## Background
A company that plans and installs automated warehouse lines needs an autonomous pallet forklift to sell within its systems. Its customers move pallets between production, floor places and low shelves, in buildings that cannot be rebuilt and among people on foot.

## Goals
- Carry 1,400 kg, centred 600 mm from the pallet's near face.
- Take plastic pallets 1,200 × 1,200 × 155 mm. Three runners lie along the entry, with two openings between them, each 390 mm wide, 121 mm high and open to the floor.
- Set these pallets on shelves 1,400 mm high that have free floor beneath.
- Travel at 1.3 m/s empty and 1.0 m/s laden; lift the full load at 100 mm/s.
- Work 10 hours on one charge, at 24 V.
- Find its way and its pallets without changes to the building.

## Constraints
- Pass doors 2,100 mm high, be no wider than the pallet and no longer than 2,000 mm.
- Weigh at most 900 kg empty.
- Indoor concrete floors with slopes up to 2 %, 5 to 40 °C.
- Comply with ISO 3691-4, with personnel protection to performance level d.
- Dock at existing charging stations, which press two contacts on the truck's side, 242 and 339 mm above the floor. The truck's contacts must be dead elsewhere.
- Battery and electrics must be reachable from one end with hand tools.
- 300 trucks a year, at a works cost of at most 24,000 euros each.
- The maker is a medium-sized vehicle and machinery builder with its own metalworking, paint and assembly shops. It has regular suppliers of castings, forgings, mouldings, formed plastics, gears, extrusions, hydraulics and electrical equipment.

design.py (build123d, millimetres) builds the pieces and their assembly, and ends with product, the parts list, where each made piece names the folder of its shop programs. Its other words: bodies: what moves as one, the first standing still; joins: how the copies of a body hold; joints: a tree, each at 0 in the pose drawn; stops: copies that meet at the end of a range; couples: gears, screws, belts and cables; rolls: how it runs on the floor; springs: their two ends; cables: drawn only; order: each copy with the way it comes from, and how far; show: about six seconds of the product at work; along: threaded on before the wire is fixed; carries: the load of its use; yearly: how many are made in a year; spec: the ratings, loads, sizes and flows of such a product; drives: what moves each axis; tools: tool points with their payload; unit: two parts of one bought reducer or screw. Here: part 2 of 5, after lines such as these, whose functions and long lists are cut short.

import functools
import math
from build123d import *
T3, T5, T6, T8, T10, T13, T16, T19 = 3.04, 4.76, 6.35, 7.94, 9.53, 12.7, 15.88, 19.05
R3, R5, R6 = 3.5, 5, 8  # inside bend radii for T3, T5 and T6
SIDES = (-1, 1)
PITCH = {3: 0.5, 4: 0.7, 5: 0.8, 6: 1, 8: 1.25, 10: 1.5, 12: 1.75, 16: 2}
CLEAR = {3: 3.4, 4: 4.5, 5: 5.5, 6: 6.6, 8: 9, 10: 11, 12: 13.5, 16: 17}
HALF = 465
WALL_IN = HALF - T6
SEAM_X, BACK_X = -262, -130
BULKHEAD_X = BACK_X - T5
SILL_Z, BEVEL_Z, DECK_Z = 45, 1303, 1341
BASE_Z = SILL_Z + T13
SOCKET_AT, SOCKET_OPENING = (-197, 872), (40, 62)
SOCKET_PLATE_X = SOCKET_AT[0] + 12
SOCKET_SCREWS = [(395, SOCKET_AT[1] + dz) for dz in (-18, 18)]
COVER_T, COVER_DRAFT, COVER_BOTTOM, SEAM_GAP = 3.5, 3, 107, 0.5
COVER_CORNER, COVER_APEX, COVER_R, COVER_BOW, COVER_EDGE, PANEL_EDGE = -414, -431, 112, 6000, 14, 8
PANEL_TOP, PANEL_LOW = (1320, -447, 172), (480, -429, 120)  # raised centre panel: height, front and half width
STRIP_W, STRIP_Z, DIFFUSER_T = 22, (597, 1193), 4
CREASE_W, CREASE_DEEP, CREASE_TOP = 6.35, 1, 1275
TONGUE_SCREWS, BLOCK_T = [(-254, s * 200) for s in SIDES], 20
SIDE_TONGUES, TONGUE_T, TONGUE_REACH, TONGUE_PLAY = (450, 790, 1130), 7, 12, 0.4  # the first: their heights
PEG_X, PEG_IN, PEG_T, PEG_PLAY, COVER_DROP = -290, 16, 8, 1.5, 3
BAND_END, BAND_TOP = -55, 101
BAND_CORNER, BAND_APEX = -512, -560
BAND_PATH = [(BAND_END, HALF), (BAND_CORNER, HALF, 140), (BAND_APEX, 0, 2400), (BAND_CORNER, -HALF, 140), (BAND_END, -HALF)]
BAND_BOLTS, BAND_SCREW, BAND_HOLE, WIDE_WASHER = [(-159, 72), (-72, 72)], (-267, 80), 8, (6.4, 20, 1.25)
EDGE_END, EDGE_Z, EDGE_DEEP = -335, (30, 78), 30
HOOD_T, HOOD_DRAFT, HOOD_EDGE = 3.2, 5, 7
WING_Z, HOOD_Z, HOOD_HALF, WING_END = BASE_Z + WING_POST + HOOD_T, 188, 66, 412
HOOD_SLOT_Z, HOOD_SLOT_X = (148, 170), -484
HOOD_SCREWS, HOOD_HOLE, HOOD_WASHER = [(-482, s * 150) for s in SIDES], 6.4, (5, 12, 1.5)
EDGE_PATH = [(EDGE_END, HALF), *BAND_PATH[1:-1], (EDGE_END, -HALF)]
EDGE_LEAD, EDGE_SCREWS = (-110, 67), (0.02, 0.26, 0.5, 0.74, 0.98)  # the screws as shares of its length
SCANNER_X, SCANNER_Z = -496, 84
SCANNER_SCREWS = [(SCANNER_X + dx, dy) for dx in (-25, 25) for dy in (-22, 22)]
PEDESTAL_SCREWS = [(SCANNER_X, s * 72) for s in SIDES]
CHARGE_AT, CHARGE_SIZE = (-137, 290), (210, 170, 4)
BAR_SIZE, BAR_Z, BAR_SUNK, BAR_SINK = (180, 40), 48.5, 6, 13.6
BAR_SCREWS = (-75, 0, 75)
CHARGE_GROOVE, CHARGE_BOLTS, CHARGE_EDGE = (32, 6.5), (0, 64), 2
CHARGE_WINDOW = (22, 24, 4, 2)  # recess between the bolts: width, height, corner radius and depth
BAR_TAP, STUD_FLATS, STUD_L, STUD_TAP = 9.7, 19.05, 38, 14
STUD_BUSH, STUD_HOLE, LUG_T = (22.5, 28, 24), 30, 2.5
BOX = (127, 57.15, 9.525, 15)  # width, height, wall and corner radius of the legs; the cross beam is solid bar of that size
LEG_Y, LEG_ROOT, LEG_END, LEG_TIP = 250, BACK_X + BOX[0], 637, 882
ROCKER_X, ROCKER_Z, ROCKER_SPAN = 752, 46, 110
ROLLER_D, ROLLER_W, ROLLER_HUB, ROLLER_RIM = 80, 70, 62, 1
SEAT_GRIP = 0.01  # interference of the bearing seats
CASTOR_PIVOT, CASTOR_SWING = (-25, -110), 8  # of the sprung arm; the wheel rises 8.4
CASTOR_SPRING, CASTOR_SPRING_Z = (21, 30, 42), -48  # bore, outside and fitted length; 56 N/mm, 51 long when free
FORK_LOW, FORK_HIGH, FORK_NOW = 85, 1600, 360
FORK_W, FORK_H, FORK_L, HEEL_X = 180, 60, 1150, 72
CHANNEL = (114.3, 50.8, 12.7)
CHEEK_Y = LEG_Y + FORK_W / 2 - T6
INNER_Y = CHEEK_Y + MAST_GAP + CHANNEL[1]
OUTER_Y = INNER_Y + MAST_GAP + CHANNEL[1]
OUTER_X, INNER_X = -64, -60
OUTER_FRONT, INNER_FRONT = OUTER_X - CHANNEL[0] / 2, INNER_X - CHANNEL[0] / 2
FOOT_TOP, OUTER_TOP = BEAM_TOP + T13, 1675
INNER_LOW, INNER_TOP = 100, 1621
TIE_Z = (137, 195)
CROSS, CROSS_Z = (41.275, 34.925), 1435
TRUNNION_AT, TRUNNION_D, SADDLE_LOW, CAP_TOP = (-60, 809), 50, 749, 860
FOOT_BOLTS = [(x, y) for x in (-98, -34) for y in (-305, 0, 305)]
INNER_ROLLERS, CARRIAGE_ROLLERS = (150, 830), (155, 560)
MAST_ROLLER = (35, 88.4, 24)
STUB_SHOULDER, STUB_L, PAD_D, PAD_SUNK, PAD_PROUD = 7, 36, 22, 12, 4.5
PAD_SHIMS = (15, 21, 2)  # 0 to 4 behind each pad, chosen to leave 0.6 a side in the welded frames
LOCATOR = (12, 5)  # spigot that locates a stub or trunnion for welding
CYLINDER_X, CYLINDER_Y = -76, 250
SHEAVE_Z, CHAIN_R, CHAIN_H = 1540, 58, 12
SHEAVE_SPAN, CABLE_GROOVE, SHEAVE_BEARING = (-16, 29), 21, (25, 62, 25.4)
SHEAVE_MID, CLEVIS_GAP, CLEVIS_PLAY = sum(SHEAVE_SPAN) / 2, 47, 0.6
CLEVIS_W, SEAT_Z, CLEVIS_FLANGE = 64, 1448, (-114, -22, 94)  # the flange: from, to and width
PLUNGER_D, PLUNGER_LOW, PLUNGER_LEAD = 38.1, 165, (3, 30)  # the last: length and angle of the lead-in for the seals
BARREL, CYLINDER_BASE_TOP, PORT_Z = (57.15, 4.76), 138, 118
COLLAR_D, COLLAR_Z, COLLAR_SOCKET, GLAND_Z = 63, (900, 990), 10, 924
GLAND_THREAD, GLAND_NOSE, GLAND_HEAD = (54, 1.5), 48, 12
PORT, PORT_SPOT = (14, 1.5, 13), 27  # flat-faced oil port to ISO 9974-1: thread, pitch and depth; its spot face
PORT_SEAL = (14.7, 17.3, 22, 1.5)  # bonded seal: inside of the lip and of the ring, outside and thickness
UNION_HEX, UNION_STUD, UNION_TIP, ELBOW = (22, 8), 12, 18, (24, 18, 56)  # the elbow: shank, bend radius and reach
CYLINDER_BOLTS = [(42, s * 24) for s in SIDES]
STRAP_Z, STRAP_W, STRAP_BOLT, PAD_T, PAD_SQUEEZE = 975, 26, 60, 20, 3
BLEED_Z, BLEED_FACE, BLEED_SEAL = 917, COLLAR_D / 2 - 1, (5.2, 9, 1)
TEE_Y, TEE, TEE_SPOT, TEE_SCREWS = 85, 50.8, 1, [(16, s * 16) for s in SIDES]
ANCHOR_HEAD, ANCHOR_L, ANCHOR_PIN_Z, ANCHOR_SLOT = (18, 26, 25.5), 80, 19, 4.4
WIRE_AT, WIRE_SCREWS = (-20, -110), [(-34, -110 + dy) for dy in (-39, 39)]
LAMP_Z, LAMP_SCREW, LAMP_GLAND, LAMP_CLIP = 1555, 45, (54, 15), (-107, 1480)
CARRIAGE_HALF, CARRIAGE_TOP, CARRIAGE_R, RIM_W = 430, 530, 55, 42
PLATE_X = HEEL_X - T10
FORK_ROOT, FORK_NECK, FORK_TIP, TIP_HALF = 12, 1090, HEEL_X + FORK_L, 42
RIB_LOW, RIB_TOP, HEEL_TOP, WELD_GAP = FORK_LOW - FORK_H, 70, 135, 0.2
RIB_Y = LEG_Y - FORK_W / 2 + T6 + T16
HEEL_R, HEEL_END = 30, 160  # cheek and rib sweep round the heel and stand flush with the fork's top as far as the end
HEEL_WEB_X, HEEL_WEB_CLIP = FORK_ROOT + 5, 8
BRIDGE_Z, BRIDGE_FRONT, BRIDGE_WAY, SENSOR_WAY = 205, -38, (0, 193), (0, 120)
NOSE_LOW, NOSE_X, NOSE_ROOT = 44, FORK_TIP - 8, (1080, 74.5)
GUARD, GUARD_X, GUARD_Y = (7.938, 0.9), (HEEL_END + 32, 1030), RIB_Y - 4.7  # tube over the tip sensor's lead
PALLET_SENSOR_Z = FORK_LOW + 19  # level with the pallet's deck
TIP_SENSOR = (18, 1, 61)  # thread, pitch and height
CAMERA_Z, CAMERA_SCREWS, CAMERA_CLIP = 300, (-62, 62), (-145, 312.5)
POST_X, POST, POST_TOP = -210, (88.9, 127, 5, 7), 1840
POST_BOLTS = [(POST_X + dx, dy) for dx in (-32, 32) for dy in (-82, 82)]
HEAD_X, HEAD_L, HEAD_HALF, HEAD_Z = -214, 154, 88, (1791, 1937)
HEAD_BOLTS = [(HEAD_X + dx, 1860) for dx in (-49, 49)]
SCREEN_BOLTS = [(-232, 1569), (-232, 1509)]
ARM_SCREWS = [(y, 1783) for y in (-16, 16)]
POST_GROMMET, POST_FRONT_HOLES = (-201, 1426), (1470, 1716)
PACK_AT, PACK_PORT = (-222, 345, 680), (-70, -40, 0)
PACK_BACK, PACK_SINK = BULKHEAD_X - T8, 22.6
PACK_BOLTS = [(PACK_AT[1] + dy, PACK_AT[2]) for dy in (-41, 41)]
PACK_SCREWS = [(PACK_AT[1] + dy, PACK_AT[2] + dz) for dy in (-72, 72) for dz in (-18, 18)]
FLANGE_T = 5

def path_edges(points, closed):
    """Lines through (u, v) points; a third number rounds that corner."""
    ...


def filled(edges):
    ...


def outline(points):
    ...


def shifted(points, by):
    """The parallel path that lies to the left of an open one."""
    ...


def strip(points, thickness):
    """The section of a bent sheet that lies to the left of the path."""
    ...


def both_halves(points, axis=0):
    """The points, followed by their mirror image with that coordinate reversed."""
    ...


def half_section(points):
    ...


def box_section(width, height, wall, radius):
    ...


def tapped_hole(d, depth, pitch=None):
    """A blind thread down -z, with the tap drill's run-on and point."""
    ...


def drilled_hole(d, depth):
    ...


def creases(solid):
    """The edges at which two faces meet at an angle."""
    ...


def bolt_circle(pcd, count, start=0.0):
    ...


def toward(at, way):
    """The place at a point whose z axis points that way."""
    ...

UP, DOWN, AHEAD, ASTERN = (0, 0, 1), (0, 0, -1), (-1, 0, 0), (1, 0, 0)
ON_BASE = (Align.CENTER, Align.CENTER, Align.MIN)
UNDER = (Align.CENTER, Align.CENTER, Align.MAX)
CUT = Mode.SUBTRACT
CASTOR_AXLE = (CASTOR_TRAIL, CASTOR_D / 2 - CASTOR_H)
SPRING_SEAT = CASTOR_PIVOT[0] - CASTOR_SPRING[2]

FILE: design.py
def make_castor_fork():
    (x, z), swing = CASTOR_PIVOT, math.radians(CASTOR_SWING)
    bump = 3 * math.cos(swing) + (CASTOR_SPRING_Z + 9 - z) * math.sin(swing)
    with BuildPart() as fork:
        revolve(half_section([(10.05, -10.05), (42, -10.05, 2), (42, -32), (17, -32), (17, -24), (10.05, -24)]), Axis.Z)
        for y in (-25.4, 30.4):
            extrude(Plane.XZ.offset(-y) * outline([(x - 2, -30), (24, -30), (x + 14, z - 14, 12), (x - 14, z - 14, 12)]), 5)
        with Locations(toward((x, 0, z), (0, 1, 0))):
            Cylinder(6, 60)
        extrude(Plane.XZ * outline([(x, -22), (SPRING_SEAT - 8, -22, 8), (SPRING_SEAT - 8, CASTOR_SPRING_Z - 16), (SPRING_SEAT, CASTOR_SPRING_Z - 16), (SPRING_SEAT, -32), (x, -32)]), 16, both=True)
        with Locations(toward((SPRING_SEAT, 0, CASTOR_SPRING_Z), ASTERN)):
            Cylinder(9, CASTOR_SPRING[2] - bump, align=ON_BASE)  # it guides the spring and ends the wheel's rise
        with Locations((x + 11, 0, -30)):
            Box(10, 30, 12, align=UNDER)  # the spring holds the arm against this stop
    return fork.part


def make_castor_arm():
    (x, z), (u, v) = CASTOR_PIVOT, CASTOR_AXLE
    with BuildPart() as arm:  # a bell crank: the rising wheel squeezes the spring
        for y in (-20.2, 25.2):
            extrude(Plane.XZ.offset(-y) * outline([(x, -34), (x + 6, -34), (x + 20, z + 20, 15), (u + 14, v + 12, 10), (u + 12, v - 14, 12), (x - 15, z - 12, 12)]), 5)
        extrude(Plane.XZ * outline([(x, -34), (x + 6, -34), (x + 6, CASTOR_SPRING_Z - 16), (x, CASTOR_SPRING_Z - 16)]), 22, both=True)
        with Locations(toward((x, 0, CASTOR_SPRING_Z), AHEAD)):
            Cylinder(9, 3, align=ON_BASE)
        with Locations(toward((u, 0, v), (0, 1, 0))):
            Cylinder(6, 50)
        with Locations(toward((x, 0, z), (0, 1, 0))):
            Hole(6.05)
    return arm.part


# ---------------------------------------------------------------- mast


def channel_section():
    """The back lies on the x axis; the flanges point to +y."""
    w, h, t = CHANNEL
    return outline(both_halves([(w / 2, 0), (w / 2, h), (w / 2 - t, h), (w / 2 - t, t)]))


def upright_holes(*spots):
    return [toward((-u, 0, z), (0, -1, 0)) for u, z in spots]


def outer_upright(s):
    """s is the side that it stands on."""
    with BuildPart() as upright:
        extrude(Plane.XY.offset(FOOT_TOP) * channel_section(), OUTER_TOP - FOOT_TOP)
        with Locations(*upright_holes((s * (TRUNNION_AT[0] - OUTER_X), TRUNNION_AT[1]))):
            add(drilled_hole(LOCATOR[0], LOCATOR[1] + 1), mode=CUT)
        with Locations(*upright_holes((-LAMP_SCREW, LAMP_Z), (LAMP_SCREW, LAMP_Z), (s * (LAMP_CLIP[0] - OUTER_X), LAMP_CLIP[1]))):
            add(tapped_hole(5, 8), mode=CUT)
        with Locations(*upright_holes((s * -12, 1646), (s * 32, 1636))):
            Hole(4.5)  # lifting holes
    return upright.part


def make_near_upright():
    return outer_upright(-1)


def make_far_upright():
    return outer_upright(1)


def inner_upright(s):
    with BuildPart() as upright:
        extrude(Plane.XY.offset(INNER_LOW) * channel_section(), INNER_TOP - INNER_LOW)
        with Locations(*upright_holes(*[(s * (OUTER_X - INNER_X), z) for z in INNER_ROLLERS])):
            add(drilled_hole(LOCATOR[0], LOCATOR[1] + 1), mode=CUT)
    return upright.part


def make_near_inner_upright():
    return inner_upright(-1)


def make_far_inner_upright():
    return inner_upright(1)


def make_mast_foot():
    with BuildPart() as foot:
        extrude(outline(both_halves([(BACK_X + 3, OUTER_Y + 6, 3), (0, OUTER_Y + 6, 3)], 1)), T13)
        with BuildSketch():
            with Locations(*[(0, s * LEG_Y) for s in SIDES]):
                RectangleRounded(24, BOX[0] + 20, 5)  # room for the bead of each leg's seam
        extrude(amount=T13, mode=CUT)
        with Locations(*FOOT_BOLTS):
            Hole(CLEAR[10] / 2)
        with Locations(*[(CYLINDER_X + dx, s * CYLINDER_Y + dy) for s in SIDES for dx, dy in CYLINDER_BOLTS]):
            Hole(4)
        with Locations(*[(CYLINDER_X + dx, TEE_Y + dy) for dx, dy in TEE_SCREWS]):
            Hole(3)
        with Locations(*WIRE_SCREWS):
            Hole(2.5)
    return foot.part


def make_cross_member():
    with BuildPart() as bar:
        Box(CROSS[0], 2 * OUTER_Y, CROSS[1])
        for s in SIDES:
            with Locations((CYLINDER_X - CHAIN_R - OUTER_FRONT + CROSS[0] / 2, s * CYLINDER_Y)):
                Hole(CLEAR[16] / 2)
                with Locations((0, -s * (CABLE_GROOVE + 1))):
                    Hole(6)
    return bar.part


def make_mast_rib():
    rear = OUTER_X + CHANNEL[0] / 2
    with BuildPart() as rib:
        extrude(outline([(rear, 1400), (rear + 13, 1410), (rear + 30, OUTER_TOP - 2, 12), (rear, OUTER_TOP - 2)]), T19)
        with Locations((rear + 15, OUTER_TOP - 22)):
            Hole(6)
    return rib.part


def make_trunnion():
    r, spigot, end = TRUNNION_D / 2 - 0.25, LOCATOR[0] / 2 - 0.1, HALF - OUTER_Y - 1
    with BuildPart() as pin:
        revolve(half_section([(0, -LOCATOR[1]), (spigot, -LOCATOR[1], 0.5), (spigot, 0), (r, 0), (r, end, 2), (0, end)]), Axis.Z)
    return pin.part


def make_mast_head():
    with BuildPart() as plate:
        with BuildSketch():
            RectangleRounded(CHANNEL[0], 2 * INNER_Y, 2)
        extrude(amount=T19)
        with Locations(*[(CYLINDER_X - INNER_X, s * CYLINDER_Y) for s in SIDES]):
            Hole(12)  # way in for the plunger screw
    return plate.part


def make_mast_tie():
    with BuildPart() as tie:
        Box(2 * (INNER_Y - CHANNEL[1]), TIE_Z[1] - TIE_Z[0], T6, align=ON_BASE)
    return tie.part


def make_sheave_cheek():
    with BuildPart() as cheek:
        extrude(outline(both_halves([(CLEVIS_W / 2, SEAT_Z + T16), (CLEVIS_W / 2, INNER_TOP - T10)])), T10)
        with Locations((0, SHEAVE_Z)):
            Hole(SHEAVE_BEARING[0] / 2)
    return cheek.part


def make_sheave_flange():
    front, rear, width = CLEVIS_FLANGE
    with BuildPart() as flange:
        extrude(outline(both_halves([(front, width / 2, 4), (rear, width / 2, 4)], 1)), T10)
        with Locations((CYLINDER_X, 0)):
            Hole(12 + SHEAVE_MID)  # way in for the plunger screw
    return flange.part


def make_plunger_seat():
    with BuildPart() as seat:
        with BuildSketch():
            with Locations((0, SHEAVE_MID)):
                RectangleRounded(CLEVIS_W, CLEVIS_GAP + 2 * T10 + 14, 3)
        extrude(amount=T16)
        Hole(CLEAR[12] / 2)
    return seat.part


STUB_GROOVE = STUB_SHOULDER + MAST_ROLLER[2]


def make_roller_stub():
    r, spigot = MAST_ROLLER[0] / 2 - 0.02, LOCATOR[0] / 2 - 0.1
    with BuildPart() as stub:  # groove for a circlip DIN 471 35 x 1.5
        revolve(half_section([(0, -LOCATOR[1]), (spigot, -LOCATOR[1], 0.5), (spigot, 0), (22, 0), (22, STUB_SHOULDER), (r, STUB_SHOULDER), (r, STUB_GROOVE), (16.5, STUB_GROOVE), (16.5, STUB_GROOVE + 1.6), (r, STUB_GROOVE + 1.6),
                              (r, STUB_L, 0.8), (PAD_D / 2, STUB_L, 0.5), (PAD_D / 2, STUB_L - PAD_SUNK), (0, STUB_L - PAD_SUNK)]), Axis.Z)
    return stub.part


def make_thrust_pad():
    r, low = PAD_D / 2 + 0.04, PAD_SHIMS[2] - PAD_SUNK
    with BuildPart() as pad:
        revolve(half_section([(0, low), (r, low, 0.8), (r, PAD_PROUD, 2), (0, PAD_PROUD)]), Axis.Z)
    return pad.part


def make_sheave():
    (a, b), tread, rim, seat = SHEAVE_SPAN, CHAIN_R - CHAIN_H / 2, CHAIN_R + 2, SHEAVE_MID + SHEAVE_BEARING[2] / 2
    bore = (SHEAVE_BEARING[1] - SEAT_GRIP) / 2
    with BuildPart() as sheave:  # one groove for the chain, one for the carriage cable
        revolve(half_section([(bore, a, 0.8), (rim, a, 0.8), (rim, -12.5), (tread, -12.5), (tread, 12.5), (rim, 12.5), (rim, CABLE_GROOVE - 5), (tread + 2, CABLE_GROOVE - 5), (tread + 2, CABLE_GROOVE + 5),
                              (rim, CABLE_GROOVE + 5), (rim, b, 0.8), (27, b, 0.8), (27, seat), (bore, seat)]), Axis.Z)
    return sheave.part


PIN_GRIP = CLEVIS_GAP / 2 + T10


def make_sheave_pin():
    r, groove = SHEAVE_BEARING[0] / 2 - 0.02, -PIN_GRIP - CLEVIS_PLAY
    with BuildPart() as pin:  # groove for a circlip DIN 471 25 x 1.2
        revolve(half_section([(0, groove - 5), (r, groove - 5, 1), (r, groove - 1.3), (11.95, groove - 1.3), (11.95, groove), (r, groove), (r, PIN_GRIP), (17, PIN_GRIP), (17, PIN_GRIP + 5, 1), (0, PIN_GRIP + 5)]), Axis.Z)
    return pin.part


def make_sheave_spacer():
    half = (CLEVIS_GAP - SHEAVE_BEARING[2] - CLEVIS_PLAY) / 4
    with BuildPart() as spacer:
        revolve(half_section(both_halves([(12.6, half, 0.3), (16.5, half, 0.3)], 1)), Axis.Z)
    return spacer.part


def make_chain_anchor():
    with BuildPart() as anchor:
        with BuildSketch():
            RectangleRounded(*ANCHOR_HEAD[:2], 2)
        extrude(amount=ANCHOR_HEAD[2])
        with Locations(*[(0, s * (ANCHOR_SLOT - 0.1), ANCHOR_PIN_Z - 8) for s in SIDES]):  # three fingers mesh with the chain's plates: the pin is in fourfold shear
            Box(ANCHOR_HEAD[0], ANCHOR_SLOT, ANCHOR_HEAD[2], align=ON_BASE, mode=CUT)
        with Locations(toward((0, 0, ANCHOR_PIN_Z), (0, 1, 0))):
            Cylinder(2.55, ANCHOR_HEAD[1] + 3)  # chain pin
        revolve(half_section([(0, 0), (8, 0), (8, -ANCHOR_L, 1), (0, -ANCHOR_L)]), Axis.Z)
        with Locations(toward((0, 0, 7 - ANCHOR_L), ASTERN)):
            Hole(2)
    return anchor.part


def make_split_pin():  # ISO 1234 4 x 25, opened behind an M16 bolt
    d, lengths, eye_w, eye_h, bolt, turn = 3.6, (25, 29), 7.1, 8, 16, math.radians(60)
    gap = 0.01 * d
    r, h = (eye_w - d) / 2 + gap, eye_h - eye_w / 2
    r_foot = (h * h + gap * gap - r * r) / (2 * (r - gap))
    x, z = (r_foot + gap) * r / (r_foot + r), r_foot * h / (r_foot + r)
    with BuildPart() as pin:
        for s, length in zip(SIDES[::-1], lengths[::-1]):
            with BuildSketch() as section:  # half-round wire, the flat inside
                Circle(d / 2)
                with Locations((s * (gap - d), 0)):
                    Rectangle(2 * d, 2 * d, mode=CUT)
            bent, tail = (s * (gap + d - d * math.cos(turn)), -bolt - d * math.sin(turn)), length - bolt - d * turn
            with BuildLine(Plane.XZ) as leg:
                Line((s * gap, 0), (s * gap, -bolt))
                TangentArc((s * gap, -bolt), bent, tangent=(0, -1))
                Line(bent, (bent[0] + s * tail * math.sin(turn), bent[1] - tail * math.cos(turn)))
            sweep(section.sketch, path=leg.line)
        with BuildLine(Plane.XZ) as eye:
            foot = TangentArc((-gap, 0), (-x, z), tangent=(0, 1))
            loop = TangentArc((-x, z), (x, z), tangent=foot % 1)
            TangentArc((x, z), (gap, 0), tangent=loop % 1)
        sweep(section.sketch, path=eye.line)
    return pin.part


# ---------------------------------------------------------------- lift cylinders and oil lines

BASE_L, BASE_SOCKET, BARREL_L = CYLINDER_BASE_TOP - FOOT_TOP - T10, 6, COLLAR_Z[0] + COLLAR_SOCKET - CYLINDER_BASE_TOP
BARREL_BORE = BARREL[0] - 2 * BARREL[1]
BASE_BLANK = [(0, 0), (COLLAR_D / 2, 0, 1), (COLLAR_D / 2, BASE_L + BASE_SOCKET), (BARREL[0] / 2 + 0.15, BASE_L + BASE_SOCKET), (BARREL[0] / 2 + 0.15, BASE_L), (0, BASE_L)]
PORT_FACE = COLLAR_D / 2 - 3


def oil_port(passage):
    """Spot face, thread and passage, down -z."""
    with BuildPart() as port:
        Cylinder(PORT_SPOT / 2, 5, align=ON_BASE)
        add(tapped_hole(PORT[0], PORT[2], PORT[1]))
        add(drilled_hole(6, passage))
    return port.part


def make_cylinder_foot():
    land = COLLAR_D / 2 + 6
    with BuildPart() as foot:
        extrude(outline(both_halves([(-land, land, 12), (CYLINDER_BOLTS[0][0] + 12, land, 8)], 1)), T10)
        with Locations(*CYLINDER_BOLTS):
            Hole(CLEAR[8] / 2 + 0.5)
    return foot.part


def make_cylinder_base():
    port = PORT_Z - FOOT_TOP - T10
    with BuildPart() as base:
        revolve(half_section(BASE_BLANK), Axis.Z)
        with Locations((0, 0, BASE_L)):
            add(drilled_hole(8, BASE_L - port), mode=CUT)
        with Locations(toward((0, PORT_FACE, port), (0, 1, 0))):
            add(oil_port(PORT_FACE), mode=CUT)
    return base.part


def make_cylinder_barrel():
    with BuildPart() as barrel:
        Cylinder(BARREL[0] / 2, BARREL_L, align=ON_BASE)
        Hole(BARREL_BORE / 2)
    return barrel.part


COLLAR_L, GLAND_L, THREAD_L = COLLAR_Z[1] - COLLAR_Z[0], COLLAR_Z[1] - GLAND_Z, 26


def collar_profile(thread):
    """thread: the radius of the threaded bore."""
    socket, mouth, relief = BARREL[0] / 2 + 0.15, GLAND_THREAD[0] / 2 + 0.5, GLAND_THREAD[0] / 2 + 0.3
    return [(socket, -COLLAR_L), (COLLAR_D / 2, -COLLAR_L), (COLLAR_D / 2, 0, 0.5), (mouth, 0), (thread, thread - mouth), (thread, -THREAD_L), (relief, -THREAD_L), (relief, -THREAD_L - 4),
            (GLAND_NOSE / 2 + 1, -THREAD_L - 4), (GLAND_NOSE / 2, -THREAD_L - 7), (GLAND_NOSE / 2, COLLAR_SOCKET - COLLAR_L), (socket, COLLAR_SOCKET - COLLAR_L)]


def make_cylinder_collar():
    with BuildPart() as collar:
        revolve(half_section(collar_profile(GLAND_THREAD[0] / 2)), Axis.Z)
        with Locations(toward((0, BLEED_FACE, BLEED_Z - COLLAR_Z[1]), (0, 1, 0))):
            Cylinder(5, 3, align=ON_BASE, mode=CUT)
            Cylinder(2.5, 10, align=UNDER, mode=CUT)  # M5 bleed port, above the oil and below the seals
    return collar.part


SEAL_GROOVE, WIPER_GROOVE, RING_GROOVE = (22.25, -17, -10), (23, 6, 10), (22.4, -44, -41)  # radius, from and to
WIPER_MOUTH = 21.5  # the wiper's housing is open, and its lip stands out of the gland
GLAND_BLANK = [
    (PLUNGER_D / 2 + 0.05, -GLAND_L, 1), (GLAND_NOSE / 2 - 0.04, -GLAND_L, 1),
    (GLAND_NOSE / 2 - 0.04, RING_GROOVE[1]), (RING_GROOVE[0], RING_GROOVE[1]), (RING_GROOVE[0], RING_GROOVE[2]), (GLAND_NOSE / 2 - 0.04, RING_GROOVE[2]),
    (GLAND_NOSE / 2 - 0.04, 2 - THREAD_L), (GLAND_THREAD[0] / 2, 2 - THREAD_L, 1), (GLAND_THREAD[0] / 2, -3), (25.8, -3), (25.8, 0), (COLLAR_D / 2, 0), (COLLAR_D / 2, GLAND_HEAD, 1),
    (WIPER_MOUTH, GLAND_HEAD, 0.5), (WIPER_MOUTH, WIPER_GROOVE[2]), (WIPER_GROOVE[0], WIPER_GROOVE[2]), (WIPER_GROOVE[0], WIPER_GROOVE[1]), (PLUNGER_D / 2 + 0.05, WIPER_GROOVE[1]),
    (PLUNGER_D / 2 + 0.05, SEAL_GROOVE[2]), (SEAL_GROOVE[0], SEAL_GROOVE[2]), (SEAL_GROOVE[0], SEAL_GROOVE[1]), (PLUNGER_D / 2 + 0.05, SEAL_GROOVE[1]),
]


def make_cylinder_gland():
    with BuildPart() as gland:
        revolve(half_section(GLAND_BLANK), Axis.Z)
        with Locations(*[(u, v, GLAND_HEAD) for u, v in bolt_circle(54, 2)]):
            add(drilled_hole(4, 5), mode=CUT)  # for a pin spanner
    return gland.part


PLUNGER_L, PLUNGER_END = SEAT_Z - PLUNGER_LOW, PLUNGER_D / 2 - PLUNGER_LEAD[0] * math.tan(math.radians(PLUNGER_LEAD[1]))


def make_plunger():
    with BuildPart() as plunger:
        revolve(half_section([(0, 0), (PLUNGER_D / 2, 0), (PLUNGER_D / 2, PLUNGER_L - PLUNGER_LEAD[0]), (PLUNGER_END, PLUNGER_L), (0, PLUNGER_L)]), Axis.Z)
        with Locations(toward((0, 0, 0), DOWN), (0, 0, PLUNGER_L)):
            add(tapped_hole(12, 28), mode=CUT)
    return plunger.part


PISTON_L, PISTON_WEB = PLUNGER_LOW - CYLINDER_BASE_TOP - 1, 12
PISTON_BLANK = [(CLEAR[12] / 2, 0), (PLUNGER_D / 2 + 0.05, 0), (PLUNGER_D / 2 + 0.05, 1), (BARREL_BORE / 2 - 0.2, 1, 0.5), (BARREL_BORE / 2 - 0.2, -PISTON_L, 1), (10.5, -PISTON_L, 0.5), (10.5, -PISTON_WEB), (CLEAR[12] / 2, -PISTON_WEB)]


def make_guide_piston():
    with BuildPart() as piston:
        revolve(half_section(PISTON_BLANK), Axis.Z)
        with Locations(*bolt_circle(42.6, 4)):
            Hole(1.25)  # oil passes from one side to the other
    return piston.part


def make_wiper():
    (outer, low, top), rod = WIPER_GROOVE, PLUNGER_D / 2
    with BuildPart() as wiper:
        revolve(half_section([(rod + 0.6, low + 0.1), (outer + 0.2, low + 0.1), (outer + 0.2, top - 0.1), (WIPER_MOUTH - 0.2, top - 0.1), (WIPER_MOUTH - 0.2, GLAND_HEAD), (rod + 0.6, GLAND_HEAD + 2), (rod - 0.3, GLAND_HEAD + 2), (rod + 0.6, top)]), Axis.Z)
    return wiper.part


def make_rod_seal():
    outer, low, top = SEAL_GROOVE
    with BuildPart() as seal:
        revolve(half_section([(PLUNGER_D / 2 - 0.2, low + 0.2), (PLUNGER_D / 2 + 1, low + 0.2), ((PLUNGER_D / 2 + outer) / 2, (low + top) / 2), (outer - 1, low + 0.2), (outer + 0.2, low + 0.2), (outer, top), (PLUNGER_D / 2, top)]), Axis.Z)
    return seal.part


def make_gland_ring():
    with BuildPart() as ring:
        with Locations((0, 0, (RING_GROOVE[1] + RING_GROOVE[2]) / 2)):
            Torus(23.2, 1)
    return ring.part


STRAP_R = COLLAR_D / 2 + T3


def make_cylinder_strap():
    foot, end, crown = BACK_X - CYLINDER_X + T3, STRAP_BOLT + 12, STRAP_R
    with BuildPart() as strap:
        extrude(strip([(foot, -end), (foot, -STRAP_R, R3), (crown, -STRAP_R, STRAP_R), (crown, STRAP_R, STRAP_R), (foot, STRAP_R, R3), (foot, end)], T3), STRAP_W / 2, both=True)
        with Locations(*[toward((foot, s * STRAP_BOLT, 0), ASTERN) for s in SIDES]):
            Hole(CLEAR[5] / 2)
    return strap.part


def make_cylinder_pad():
    with BuildPart() as pad:
        extrude(outline(both_halves([(BACK_X - CYLINDER_X, 22), (PAD_SQUEEZE - 18, 22)], 1)), PAD_T)
        with Locations((PAD_SQUEEZE, 0)):
            Hole(COLLAR_D / 2)
    return pad.part


TEE_FACE, TEE_WAYS = TEE / 2 - TEE_SPOT, ((0, -1, 0), UP, AHEAD)
TEE_PORTS = [toward(Vector(way) * TEE_FACE, way) for way in TEE_WAYS]


def make_tee_block():
    """Drawn about the crossing of its passages."""
    with BuildPart() as tee:
        Box(TEE, TEE, TEE)
        with Locations(*TEE_PORTS):
            add(oil_port(TEE_FACE + 4), mode=CUT)
        with Locations(*TEE_SCREWS):
            Hole(CLEAR[6] / 2)
    return tee.part


def make_port_seal_lip():
    r, ring_r, t = PORT_SEAL[0] / 2, PORT_SEAL[1] / 2, PORT_SEAL[3]
    with BuildPart() as lip:  # drawn free, 0.22 proud of its ring on both sides
        revolve(Pos(0, 0, t / 2) * half_section(both_halves([(r, 0.3), (r + 0.3, t / 2 + 0.22), (r + 0.65, t / 2 + 0.22), (ring_r, t / 2)], 1)), Axis.Z)
    return lip.part


def union(with_nut):
    """A stud coupling; on a pipe it has its nut and cutting ring."""
    with BuildPart() as body:
        with BuildSketch():
            RegularPolygon(UNION_HEX[0] / 2, 6, major_radius=False)
        extrude(amount=UNION_HEX[1])
        revolve(half_section([(0, -UNION_STUD), (PORT[0] / 2, -UNION_STUD, 0.8), (PORT[0] / 2, UNION_TIP, 0.8), (0, UNION_TIP)]), Axis.Z)
        if with_nut:
            with BuildSketch(Plane.XY.offset(UNION_HEX[1] + 2)):
                RegularPolygon(8.5, 6, major_radius=False)
            extrude(amount=15)
        Hole(3)
    return body.part


def make_hose_elbow():
    """Drawn from the rim of its swivel nut; the hose leaves along +x."""
    shank, r, reach = ELBOW
    with BuildPart() as elbow:
        with BuildSketch():
            RegularPolygon(8.5, 6, major_radius=False)
        extrude(amount=17)
        sweep(filled([Edge.make_circle(4.5)]), Plane.XZ * Wire(path_edges([(0, 0), (0, shank + r, r), (r + 8, shank + r)], False)))
        with Locations(toward((r + 6, 0, shank + r), ASTERN)):
            Cylinder(9.25, reach - r - 6, align=ON_BASE)  # crimped ferrule
        Cylinder(PORT[0] / 2, UNION_TIP - UNION_HEX[1] - 1, align=ON_BASE, mode=CUT)
    return elbow.part


def make_pump_plate():
    with BuildPart() as plate:
        with BuildSketch():
            with Locations(PACK_AT[1:]):
                RectangleRounded(164, 60, 5)
        extrude(amount=T8)
        with Locations(*[(*p, T8) for p in PACK_BOLTS]):
            CounterSinkHole(CLEAR[10] / 2, PACK_SINK / 2, counter_sink_angle=90)
        with Locations(*PACK_SCREWS):
            Hole(CLEAR[5] / 2)
    return plate.part


def make_pack_manifold():
    with BuildPart() as block:
        extrude(outline(both_halves([(PACK_BACK - PACK_AT[0], 62, 3), (-70, 62, 3)], 1)), 30, both=True)
        revolve(half_section([(0, -30), (57, -30), (57, -48), (59, -50), (42, -50), (42, -125, 4), (9, -125), (9, -250), (30, -250, 3), (30, -285, 3), (0, -285)]), Axis.Z)  # gear pump and strainer
        revolve(half_section([(0, 30), (0, 16), (44, 16), (44, 22), (41, 22), (41, 30)]), Axis.Z, mode=CUT)
        with Locations(toward((-70, 36, 0), AHEAD)):
            Cylinder(18, 55, align=ON_BASE)  # lowering valve and its coil
        with Locations(toward((-70, -2, 0), AHEAD)):
            Cylinder(11, 32, align=ON_BASE)  # relief valve
        with Locations(toward(PACK_PORT, AHEAD)):
            Cylinder(PORT[0] / 2, PORT[2], align=UNDER, mode=CUT)
        with Locations(*[toward((PACK_BACK - PACK_AT[0], y - PACK_AT[1], 0), ASTERN) for y, _ in PACK_BOLTS]):
            Cylinder(5, 20, align=UNDER, mode=CUT)
    return block.part


def make_pack_motor():
    with BuildPart() as motor:
        revolve(half_section([(0, 16), (44, 16), (44, 22), (41, 22), (41, 30), (60, 30), (60, 50), (57, 50), (57, 200), (60, 200), (60, 235, 8), (0, 235)]), Axis.Z)
        with Locations((-18, 0, 235), (18, 0, 235)):
            Cylinder(4, 18, align=ON_BASE)
    return motor.part


def make_pack_tank():
    with BuildPart() as tank:
        revolve(half_section([(0, -310), (74, -310, 14), (74, -61), (60, -47), (60, -30), (57, -30), (57, -48), (71, -62), (71, -307, 13), (0, -307)]), Axis.Z)
        with Locations(toward((-72, 0, -85), AHEAD)):
            Cylinder(15, 20, align=ON_BASE)  # filler and breather
    return tank.part


def make_wire_encoder():
    with BuildPart() as encoder:
        with BuildSketch():
            RectangleRounded(56, 94, 4)
        extrude(amount=FLANGE_T)
        with BuildSketch():
            RectangleRounded(56, 60, 4)
        extrude(amount=60)
        with Locations((WIRE_AT[0] - WIRE_SCREWS[0][0], 0, 60)):
            Cylinder(5, 10, align=ON_BASE)
        with Locations(*[(0, y - WIRE_AT[1]) for _, y in WIRE_SCREWS]):
            Hole(CLEAR[5] / 2)
    return encoder.part


# ---------------------------------------------------------------- carriage and forks

RIM_PATH = both_halves([(CARRIAGE_HALF, FORK_LOW), (CARRIAGE_HALF, CARRIAGE_TOP, CARRIAGE_R + T6)])
FORK_FLAT = FORK_W / 2 - R6 - T6
NOSE_PATH = both_halves([(NOSE_ROOT[0], -NOSE_ROOT[1]), (NOSE_X, 6 - TIP_HALF, R5 + T5)], 1)
RIB_END = shifted(NOSE_PATH, T5)[0][0]  # the nose is welded to the ends of cheek and rib, so that no section is left to the top sheet alone
RIB_TOE = [(5, RIB_LOW, 6), (860, RIB_LOW), (RIB_END, NOSE_LOW), (RIB_END, RIB_TOP), (HEEL_END, RIB_TOP), (HEEL_END, FORK_LOW), (HEEL_X, FORK_LOW, HEEL_R), (HEEL_X, HEEL_TOP), (PLATE_X, HEEL_TOP)]


def make_carriage_plate():
    with BuildPart() as plate:
        extrude(outline(shifted(RIM_PATH, T6)), T10)
        with BuildSketch():
            with Locations((0, CAMERA_Z)):
                RectangleRounded(92, 32, 8)
            with Locations((-150, 425), (150, 425)):
                RectangleRounded(240, 100, 30)
            with Locations(*[(s * (y - T16 / 2), FORK_LOW) for s in SIDES for y in (RIB_Y, CHEEK_Y)]):
                Rectangle(T16 + 2 * WELD_GAP, 2 * (HEEL_TOP + WELD_GAP - FORK_LOW))  # slots for the heels
        extrude(amount=T10, mode=CUT)
        with Locations(CAMERA_CLIP, *[(y, CAMERA_Z) for y in CAMERA_SCREWS]):
            Hole(2.5)
        with Locations(*[(s * SENSOR_WAY[1], PALLET_SENSOR_Z) for s in SIDES]):
            Hole(TIP_SENSOR[0] / 2)
    return plate.part


def make_carriage_rim():
    with BuildPart() as rim:
        extrude(strip(RIM_PATH, T6), RIM_W)
    return rim.part


def make_carriage_cheek():
    top, horn = CARRIAGE_TOP - 14, CARRIAGE_ROLLERS[1] + 32
    with BuildPart() as cheek:
        extrude(outline([*RIB_TOE, (PLATE_X, top), (INNER_X + 50, top, 12), (INNER_X + 38, horn, 25), (INNER_X - 38, horn, 25), (INNER_X - 38, INNER_LOW, 25), (5, INNER_LOW, 16)]), T16)
        with Locations(*[(INNER_X, z) for z in CARRIAGE_ROLLERS]):
            Hole(LOCATOR[0] / 2)
    return cheek.part


def make_fork_rib():
    with BuildPart() as rib:
        extrude(outline([*RIB_TOE, (PLATE_X, BRIDGE_Z), (BRIDGE_FRONT + 6, BRIDGE_Z), (5, INNER_LOW + 10)]), T16)
    return rib.part


def make_heel_web():  # closes cheek, rib, fork and bridge to a box behind the carriage plate; its corners clear their welds
    with BuildPart() as web:
        with BuildSketch() as blank:
            Rectangle(CHEEK_Y - T16 - RIB_Y, BRIDGE_Z - FORK_LOW)
            chamfer(blank.vertices(), HEEL_WEB_CLIP)
        extrude(amount=T6)
    return web.part


def make_chain_bridge():
    with BuildPart() as bridge:
        extrude(outline(both_halves([(BRIDGE_FRONT, CHEEK_Y - T16), (PLATE_X, CHEEK_Y - T16)], 1)), T16)
        for s in SIDES:
            with Locations((CYLINDER_X + CHAIN_R, s * CYLINDER_Y)):
                Hole(CLEAR[16] / 2)
            with Locations(*[(x, s * y) for x, y in (BRIDGE_WAY, SENSOR_WAY)]):
                Hole(8)
        with Locations(WIRE_AT):
            Hole(2.5)
    return bridge.part


def make_fork():
    r = R6 + T6
    with BuildPart() as fork:
        extrude(Plane.YZ.offset(FORK_ROOT) * strip(both_halves([(FORK_W / 2, RIB_LOW), (FORK_W / 2, FORK_LOW, r)]), T6), FORK_NECK - FORK_ROOT)
        extrude(Plane.XY.offset(FORK_LOW - T6) * outline(both_halves([(FORK_NECK, FORK_FLAT), (FORK_TIP, TIP_HALF, 20)], 1)), T6)
        extrude(Plane.XZ * outline([(860, RIB_LOW), (FORK_NECK, RIB_LOW), (FORK_NECK, RIB_LOW + 16)]), FORK_W, both=True, mode=CUT)
        with Locations(*[(HEEL_END, s * FORK_W / 2, RIB_TOP) for s in SIDES]):  # top and sides run on past the heel and are welded along cheek and rib
            Box(HEEL_END, 2 * (T6 + T16 + WELD_GAP), FORK_H, align=(Align.MAX, Align.CENTER, Align.MIN), mode=CUT)
        with BuildSketch():
            with Locations((ROCKER_X, 0)):
                RectangleRounded(ROCKER_SPAN + 70, ROLLER_W + 14, 12)  # window over the load rollers
        extrude(amount=FORK_LOW, mode=CUT)
    return fork.part


def make_fork_nose():
    with BuildPart() as nose:
        extrude(Plane.XY.offset(NOSE_LOW) * strip(NOSE_PATH, T5), FORK_LOW - T6 - NOSE_LOW)
        with Locations(toward((NOSE_X, 0, TIP_SENSOR[2]), ASTERN)):
            Hole(TIP_SENSOR[0] / 2)
    return nose.part


def make_lead_guard():
    with BuildPart() as guard:
        Cylinder(GUARD[0] / 2, GUARD_X[1] - GUARD_X[0], align=ON_BASE)
        Hole(GUARD[0] / 2 - GUARD[1])
    return guard.part


def make_pallet_sensor():  # drawn about its lock nut; its face lies 2 under the face of the carriage plate
    r = TIP_SENSOR[0] / 2
    with BuildPart() as sensor:
        revolve(half_section([(0, T10 - 2), (r, T10 - 2, 0.5), (r, -28), (5, -28), (5, -38), (0, -38)]), Axis.Z)
        with BuildSketch():
            RegularPolygon(12, 6, major_radius=False)
        extrude(amount=-4)
    return sensor.part


def barrel_sensor(d, length):
    with BuildPart() as sensor:
        revolve(half_section([(0, 4), (d / 2 + 3, 4, 1), (d / 2 + 3, 0), (d / 2, 0), (d / 2, 12 - length), (5, 12 - length), (5, -length), (0, -length)]), Axis.Z)
    return sensor.part


def make_pallet_camera():
    with BuildPart() as camera:
        with BuildSketch():
            RectangleRounded(140, 40, 6)
        extrude(amount=FLANGE_T)
        with BuildSketch(Plane.XY.offset(-6)):
            RectangleRounded(88, 28, 7)
        extrude(amount=40)
        with Locations(*[(u, 0, -6) for u in (-28, 0, 28)]):
            Cylinder(8, 1.5, align=UNDER)
        with Locations(*[(u, 0) for u in CAMERA_SCREWS]):
            Hole(CLEAR[5] / 2)
    return camera.part


# ---------------------------------------------------------------- covers and bumper

COVER_SLOPE = math.tan(math.radians(COVER_DRAFT))


def cover_plan(inset, back):
    """The cover's outline seen from above, from its rim at x = back round the front."""
    def half(x):
        return HALF - (SEAM_X - x) * COVER_SLOPE

    return shifted(both_halves([(back, half(back)), (COVER_CORNER, half(COVER_CORNER), COVER_R), (COVER_APEX, 0, COVER_BOW)], 1), inset)


def panel_front(z):
    return PANEL_LOW[1] + (PANEL_TOP[1] - PANEL_LOW[1]) * (z - PANEL_LOW[0]) / (PANEL_TOP[0] - PANEL_LOW[0])


@functools.cache
def cover_body(inset):
    """All that lies within the cover's skin less inset; it runs on past the rim and the bottom edge."""
    back, spread = SEAM_X + 120, 30
    top = Plane(origin=(SEAM_X, 0, DECK_Z), z_dir=(-COVER_SLOPE, 0, 1)).offset(-inset)
    with BuildPart() as crown:
        extrude(outline(cover_plan(inset - spread, back)), BEVEL_Z + 45 - inset * math.tan(math.radians(22.5)))
        chamfer([e for e in crown.edges().group_by(Axis.Z)[-1] if e.center().X < back - 20], 45 + spread)
        split(bisect_by=top, keep=Keep.BOTTOM)
        fillet([e for e in crown.faces().sort_by(Axis.Z)[-1].edges() if e.center().X < back - 20], COVER_EDGE - inset)
    with BuildPart() as panel:
        widen = (PANEL_TOP[2] - PANEL_LOW[2]) / (PANEL_TOP[0] - PANEL_LOW[0])
        ends = [(z, panel_front(z) + inset, PANEL_LOW[2] + widen * (z - PANEL_LOW[0]) - 0.3 * inset) for z in (PANEL_LOW[0] - 300, DECK_Z + 20)]
        loft([Plane.XY.offset(z) * outline(both_halves([(x, half, COVER_EDGE - inset), (x + 40, half + 60)], 1)) for z, x, half in ends], ruled=True)
        add(crown.part, mode=Mode.INTERSECT)
        fillet([e for e in panel.edges() if e.bounding_box().min.Z > CREASE_TOP - 5 and e.bounding_box().min.X < COVER_APEX], PANEL_EDGE - inset)
    with BuildPart() as body:
        extrude(outline(cover_plan(inset, back)), DECK_Z + 20)
        add(crown.part, mode=Mode.INTERSECT)
        fillet([e for e in body.edges() if abs(e.center().Z - BEVEL_Z) < 3 and e.center().X < back - 20], COVER_EDGE - inset)
        add(panel.part)
    return body.part


def panel_plane():
    """The raised panel's face: y up along it from the foot of the light strip, z outward."""
    lean = Vector(PANEL_TOP[1] - PANEL_LOW[1], 0, PANEL_TOP[0] - PANEL_LOW[0]).normalized()
    return Plane(origin=(panel_front(STRIP_Z[0]), 0, STRIP_Z[0]), x_dir=(0, -1, 0), z_dir=Vector(0, -1, 0).cross(lean))


STRIP_L = STRIP_Z[1] - STRIP_Z[0]

def make_cover():
    with BuildPart() as cover:
        add(cover_body(0))
        add(cover_body(COVER_T), mode=CUT)
        split(bisect_by=Plane.YZ.offset(SEAM_X - SEAM_GAP), keep=Keep.BOTTOM)
        split(bisect_by=Plane.XY.offset(COVER_BOTTOM))
        with BuildSketch(Plane.YZ.offset(PANEL_TOP[1] - 5)):
            with Locations((0, sum(STRIP_Z) / 2)):
                SlotOverall(STRIP_L, STRIP_W, rotation=90)
        extrude(amount=40, mode=CUT)
        with BuildSketch(panel_plane()):
            with Locations((0, (STRIP_L - 10 + CREASE_TOP - STRIP_Z[0]) / 2)):
                SlotOverall(CREASE_TOP - STRIP_Z[1] + 10, CREASE_W, rotation=90)
        extrude(amount=CREASE_DEEP, both=True, mode=CUT)
    return cover.part


def make_diffuser():
    with BuildPart() as diffuser:
        with BuildSketch():
            SlotOverall(STRIP_L - 1, STRIP_W - 0.6, rotation=90)
        extrude(amount=DIFFUSER_T)
    return diffuser.part


def make_light_bar():
    with BuildPart() as bar:
        Box(STRIP_W + 16, STRIP_L + 20, 9, align=UNDER)
    return bar.part


def make_cover_tongue():  # drawn about its screw, with y up
    x, under = TONGUE_SCREWS[0][0], DECK_Z - T6
    seam, toe = SEAM_X - x - 1, -47

    def roof(u):
        return DECK_Z - under - COVER_T * math.hypot(1, COVER_SLOPE) - (SEAM_X - x - u) * COVER_SLOPE

    with BuildPart() as tongue:
        extrude(outline([(toe, -10), (seam - 10, -16), (8, -16), (8, -2), (6, 0), (seam, 0), (seam, roof(seam)), (toe, roof(toe))]), BLOCK_T / 2, both=True)
        with Locations(toward((0, 0, 0), (0, 1, 0))):
            add(drilled_hole(6, 10), mode=CUT)  # for a heat-set insert M5
    return tongue.part


def cover_side(x):
    """The inner face of the cover's far side."""
    return HALF - (SEAM_X - x) * COVER_SLOPE - COVER_T * math.hypot(1, COVER_SLOPE)


def make_cover_side_tongue():  # it slips between wall and keeper and holds the seam flush
    seam, toe, tip = SEAM_X - 1.5, SEAM_X - 45, SEAM_X + TONGUE_REACH
    outer = WALL_IN - TONGUE_PLAY
    inner = outer - TONGUE_T
    with BuildPart() as tongue:
        extrude(outline([(seam, cover_side(seam)), (toe, cover_side(toe)), (toe, cover_side(toe) - 5), (seam - 12, inner), (tip - 5, inner), (tip, inner + 2), (tip, outer - 2), (tip - 5, outer), (seam, outer)]), BLOCK_T / 2, both=True)
    return tongue.part


def make_cover_keeper():  # open above and below, for the cover grows and shrinks with the heat
    root, slot = SEAM_X + TONGUE_REACH + 3, WALL_IN - TONGUE_T - 2 * TONGUE_PLAY
    with BuildPart() as keeper:
        extrude(outline([(root, WALL_IN), (root + 24, WALL_IN), (root + 24, slot - 8, 6), (SEAM_X + 1, slot - 8), (SEAM_X + 1, slot - 2), (SEAM_X + 5, slot), (root, slot)]), T10 / 2, both=True)
    return keeper.part


def make_cover_peg():  # drawn from the cover's side inward, with y up; the unscrewed cover stands and tilts on its shoulders
    shoulder, a, b = BAND_TOP + COVER_DROP, PEG_IN - PEG_T / 2, PEG_IN + PEG_T / 2
    with BuildPart() as peg:
        extrude(outline([(0, shoulder + 6), (0, shoulder + 66), (6, shoulder + 66), (b + 5, shoulder + 20), (b + 5, shoulder), (b, shoulder), (b, shoulder - 12), (b - 2, shoulder - 18),
                         (a + 2, shoulder - 18), (a, shoulder - 12), (a, shoulder), (a - 5, shoulder)]), BLOCK_T / 2, both=True)
    return peg.part


def edge_screws():
    """Places on the band's inner face whose z axis points inward."""
    path = Wire(path_edges(EDGE_PATH, False))
    return [Plane(origin=path @ t + Vector(0, 0, EDGE_LEAD[1]), x_dir=UP, z_dir=Vector(UP).cross(path % t)).location for t in EDGE_SCREWS]


def make_bumper_band():
    with BuildPart() as band:
        extrude(Plane.XY.offset(SILL_Z) * strip(BAND_PATH, -T5), BAND_TOP - SILL_Z)
        with BuildSketch(Plane.XZ):
            with Locations(*BAND_BOLTS):
                Circle(BAND_HOLE / 2)
            with Locations(BAND_SCREW):
                Circle(CLEAR[6] / 2)
        extrude(amount=HALF + T5, both=True, mode=CUT)
        with Locations(toward((BAND_APEX, *EDGE_LEAD), AHEAD)):
            Hole(4)
        with Locations(*edge_screws()):
            Cylinder(CLEAR[5] / 2, 3 * T5, mode=CUT)
    return band.part


def make_bumper_corner():
    with BuildPart() as corner:
        extrude(outline([(SEAM_X - 1, HALF), *BAND_PATH[1:-1], (SEAM_X - 1, -HALF)]), T3)
        split(bisect_by=Plane.XZ.offset(20 - WING_END), keep=Keep.BOTTOM)
        with Locations((PEG_X + PEG_IN * COVER_SLOPE, cover_side(PEG_X) - PEG_IN)):
            Box(BLOCK_T + 2 * PEG_PLAY, PEG_T + 2 * PEG_PLAY, T3, align=ON_BASE, mode=CUT)  # for the cover's peg
    return corner.part


def make_safety_edge():
    low, top = EDGE_Z
    path = Wire(path_edges(shifted(EDGE_PATH, -T5), False))
    section = outline([(0, low), (EDGE_DEEP, low, 16), (EDGE_DEEP, top - 8, 16), (10, top - 8, 2), (10, top, 4), (0, top)])
    with BuildPart() as edge:
        sweep(Plane.YZ.offset(EDGE_END) * Pos(HALF + T5, 0) * section, path)
        with Locations(*edge_screws()):
            Cylinder(2.5, T5 + 10, align=UNDER, mode=CUT)
    return edge.part


def hood_front_view(inset):
    """The bumper cover's top line across the truck: low wings that sweep up to the scanner hood."""
    half = [(WING_END + 40, BAND_TOP - 3), (250, WING_Z, 500), (HOOD_HALF + 24, WING_Z, 34), (HOOD_HALF, HOOD_Z, 16)]
    return shifted(both_halves(half), inset)


@functools.cache
def hood_body(inset):
    """All that lies within the bumper cover's skin less inset; it runs on below the rim."""
    drop, slope = 25, math.tan(math.radians(HOOD_DRAFT))
    floor, rise, gap = BAND_TOP - drop, HOOD_Z - BAND_TOP + drop + 5, inset * math.hypot(1, slope) - drop * slope

    def drafted(plan, by):
        return Solid.make_loft([(Plane.XY.offset(floor + k * rise) * outline(plan(by(k * rise * slope)))).outer_wire() for k in (0, 1)], ruled=True)

    with BuildPart() as body:
        add(drafted(lambda d: shifted(BAND_PATH, d), lambda lean: gap - T5 + lean))
        add(drafted(lambda d: cover_plan(d, 0), lambda lean: -1 - gap - lean), mode=CUT)
        end = WING_END - gap
        extrude(Plane.YZ * outline(both_halves([(end, floor), (end - rise * slope, floor + rise)])), -600, mode=Mode.INTERSECT)
        extrude(Plane.YZ * outline([(WING_END + 40, floor), *hood_front_view(inset), (-WING_END - 40, floor)]), -600, mode=Mode.INTERSECT)
        fillet([e for e in creases(body.part) if e.bounding_box().max.Z > floor + 5], HOOD_EDGE - inset)
    return body.part


def make_bumper_cover():
    with BuildPart() as cover:
        add(hood_body(0))
        add(hood_body(HOOD_T), mode=CUT)
        split(bisect_by=Plane.XY.offset(BAND_TOP + SEAM_GAP))
        extrude(Plane.XY.offset(HOOD_SLOT_Z[0]) * outline(both_halves([(HOOD_SLOT_X, 120), (BAND_APEX, 120)], 1)), HOOD_SLOT_Z[1] - HOOD_SLOT_Z[0], mode=CUT)  # scanning slot
        with Locations(*HOOD_SCREWS):
            Hole(HOOD_HOLE / 2)
    return cover.part


def make_scanner_pedestal():
    r, foot = R3 + T3, BASE_Z + T3
    with BuildPart() as pedestal:
        extrude(Plane.YZ.offset(SCANNER_X) * strip(both_halves([(84, foot), (48, foot, R3), (48, SCANNER_Z, r)]), T3), 36, both=True)
        with Locations(*SCANNER_SCREWS, *PEDESTAL_SCREWS):
            Hole(CLEAR[5] / 2)
    return pedestal.part


def make_safety_scanner():
    with BuildPart() as scanner:
        with BuildSketch():
            RectangleRounded(76, 80, 10)
        extrude(amount=58)
        revolve(half_section([(0, 58), (28, 58), (35, 88), (37, 88), (37, 95, 2), (0, 95)]), Axis.Z)
        with Locations(*[(x - SCANNER_X, y) for x, y in SCANNER_SCREWS]):
            Cylinder(2.5, 9, align=ON_BASE, mode=CUT)
    return scanner.part


# ---------------------------------------------------------------- charging plate

STUD_SPOTS, BAR_HOLES = [[(u, s * BAR_Z) for s in SIDES for u in us] for us in (BAR_SCREWS[:1], BAR_SCREWS[1:])]
BAR_BACK = T19 - BAR_SUNK
BAR_FACE, BAR_POCKET = BAR_BACK + T8, (BAR_SIZE[0] + 0.6, BAR_SIZE[1] + 0.6, 7)


def make_charging_insulator():
    with BuildPart() as block:
        with BuildSketch():
            RectangleRounded(*CHARGE_SIZE)
        extrude(amount=T19)
        chamfer(block.edges().group_by(Axis.Z)[-1], CHARGE_EDGE)
        with BuildSketch(Plane.XY.offset(T19)):
            with Locations((0, -BAR_Z), (0, BAR_Z)):
                RectangleRounded(*BAR_POCKET)
        extrude(amount=-BAR_SUNK, mode=CUT)
        with Locations((0, 0, T19)):
            Box(CHARGE_SIZE[0], *CHARGE_GROOVE, align=UNDER, mode=CUT)
        with BuildSketch(Plane.XY.offset(T19 - CHARGE_GROOVE[1])):
            with Locations((sum(CHARGE_BOLTS) / 2, 0)):
                RectangleRounded(*CHARGE_WINDOW[:3])
        extrude(amount=-CHARGE_WINDOW[3], mode=CUT)
        with Locations(*[(u, 0) for u in CHARGE_BOLTS]):
            Hole(CLEAR[6] / 2)
        with Locations(*STUD_SPOTS):
            Hole(STUD_BUSH[1] / 2)
        with Locations(*[(*p, BAR_BACK) for p in BAR_HOLES]):  # blind, so that no live screw faces the wall
            Cylinder(3, BAR_TAP, align=UNDER, mode=CUT)
            Cylinder(2.5, BAR_TAP + 1.5 * PITCH[6], align=UNDER, mode=CUT)
    return block.part


def make_charging_bar():
    with BuildPart() as bar:
        with BuildSketch():
            RectangleRounded(*BAR_SIZE, 7)
        extrude(amount=T8)
        with Locations(*[(u, 0, T8) for u in BAR_SCREWS]):
            CounterSinkHole(CLEAR[6] / 2, BAR_SINK / 2, counter_sink_angle=90)
    return bar.part


def make_charging_stud():  # clamped metal to metal on the back of its bar; the cable's lug is bolted to its other end
    with BuildPart() as post:
        with BuildSketch():
            RegularPolygon(STUD_FLATS / 2, 6, major_radius=False)
        extrude(amount=-STUD_L)
        add(tapped_hole(6, STUD_TAP), mode=CUT)
        with Locations(toward((0, 0, -STUD_L), DOWN)):
            add(tapped_hole(8, STUD_TAP), mode=CUT)
    return post.part


def make_stud_bush():  # it lines the hole in the wall
    bore, r, length = STUD_BUSH[0] / 2, STUD_BUSH[1] / 2 + 0.04, STUD_BUSH[2]
    with BuildPart() as bush:
        revolve(half_section([(bore, 0, 0.5), (r, 0, 0.5), (r, -length, 0.5), (bore, -length, 0.5)]), Axis.Z)
    return bush.part


def make_charging_lug():  # its cable leaves along -x
    with BuildPart() as lug:
        with BuildSketch():
            with Locations((-6, 0)):
                RectangleRounded(30, 16, 5)
        extrude(amount=LUG_T)
        with Locations(toward((-16, 0, 5), AHEAD)):
            Cylinder(4.9, 20, align=ON_BASE)
        Hole(4.2)
    return lug.part


SOCKET_HOLES = [(-WALL_IN + 32, SOCKET_AT[1] + dz) for dz in (-12.5, 12.5)]


def make_socket_bracket():
    r, toe = R3 + T3, -SOCKET_SCREWS[0][0] - 14
    with BuildPart() as bracket:
        extrude(Plane.XY.offset(SOCKET_AT[1]) * strip([(BULKHEAD_X, toe + 45), (BULKHEAD_X, toe - 2, r), (SOCKET_PLATE_X, toe - 2, R3), (SOCKET_PLATE_X, -WALL_IN + 6)], -T3), 30, both=True)
        with Locations(*[toward((BULKHEAD_X, -y, z), AHEAD) for y, z in SOCKET_SCREWS]):
            Hole(CLEAR[5] / 2)
        with Locations(*[toward((SOCKET_PLATE_X, y, z), AHEAD) for y, z in SOCKET_HOLES]):
            Hole(1.5)
    return bracket.part


def make_charging_socket():
    """Drawn about its screws, with its mouth toward +x."""
    with BuildPart() as socket:
        with Locations((3, 0, 0)):
            Box(56, 44, 17, align=ON_BASE)
        with Locations((26, 0, 2.5)):
            Box(16, 38, 12, align=ON_BASE, mode=CUT)
        with Locations(*[(0, z - SOCKET_AT[1]) for _, z in SOCKET_HOLES]):
            Hole(CLEAR[3] / 2)
    return socket.part


# ---------------------------------------------------------------- post, head, screen and lamps


def make_post_foot():
    with BuildPart() as foot:
        with BuildSketch():
            RectangleRounded(102, 196, 8)
        extrude(amount=T10)
        Hole(25)
        with Locations(*[(x - POST_X, y) for x, y in POST_BOLTS]):
            Hole(CLEAR[6] / 2)
    return foot.part


def make_post():
    with BuildPart() as post:
        extrude(Plane.XY.offset(DECK_Z + T10) * box_section(*POST), POST_TOP - DECK_Z - T10)
        for d, spots in ((5, SCREEN_BOLTS), (7, [(-211, 1711), (-200, 1686)]), (20, [POST_GROMMET])):
            with Locations(*[toward((x - POST_X, 0, z), (0, 1, 0)) for x, z in spots]):
                Hole(d / 2)
        for d, spots in ((5, ARM_SCREWS), (20, [(0, z) for z in POST_FRONT_HOLES])):
            with Locations(*[toward((-POST[0] / 2, y, z), AHEAD) for y, z in spots]):
                Cylinder(d / 2, POST[2], align=UNDER, mode=CUT)
    return post.part


def make_head_carrier():
    half, r = HEAD_HALF - T3, R5 + T5
    with BuildPart() as carrier:
        extrude(Plane.YZ.offset(HEAD_X) * strip(both_halves([(-half, POST_TOP + 36), (-half, POST_TOP, r)]), T5), 64, both=True)
        with Locations((POST_X, 0, POST_TOP)):
            Hole(22)
        with Locations(*[toward((x, 0, z), (0, 1, 0)) for x, z in HEAD_BOLTS]):
            Hole(CLEAR[8] / 2)
    return carrier.part
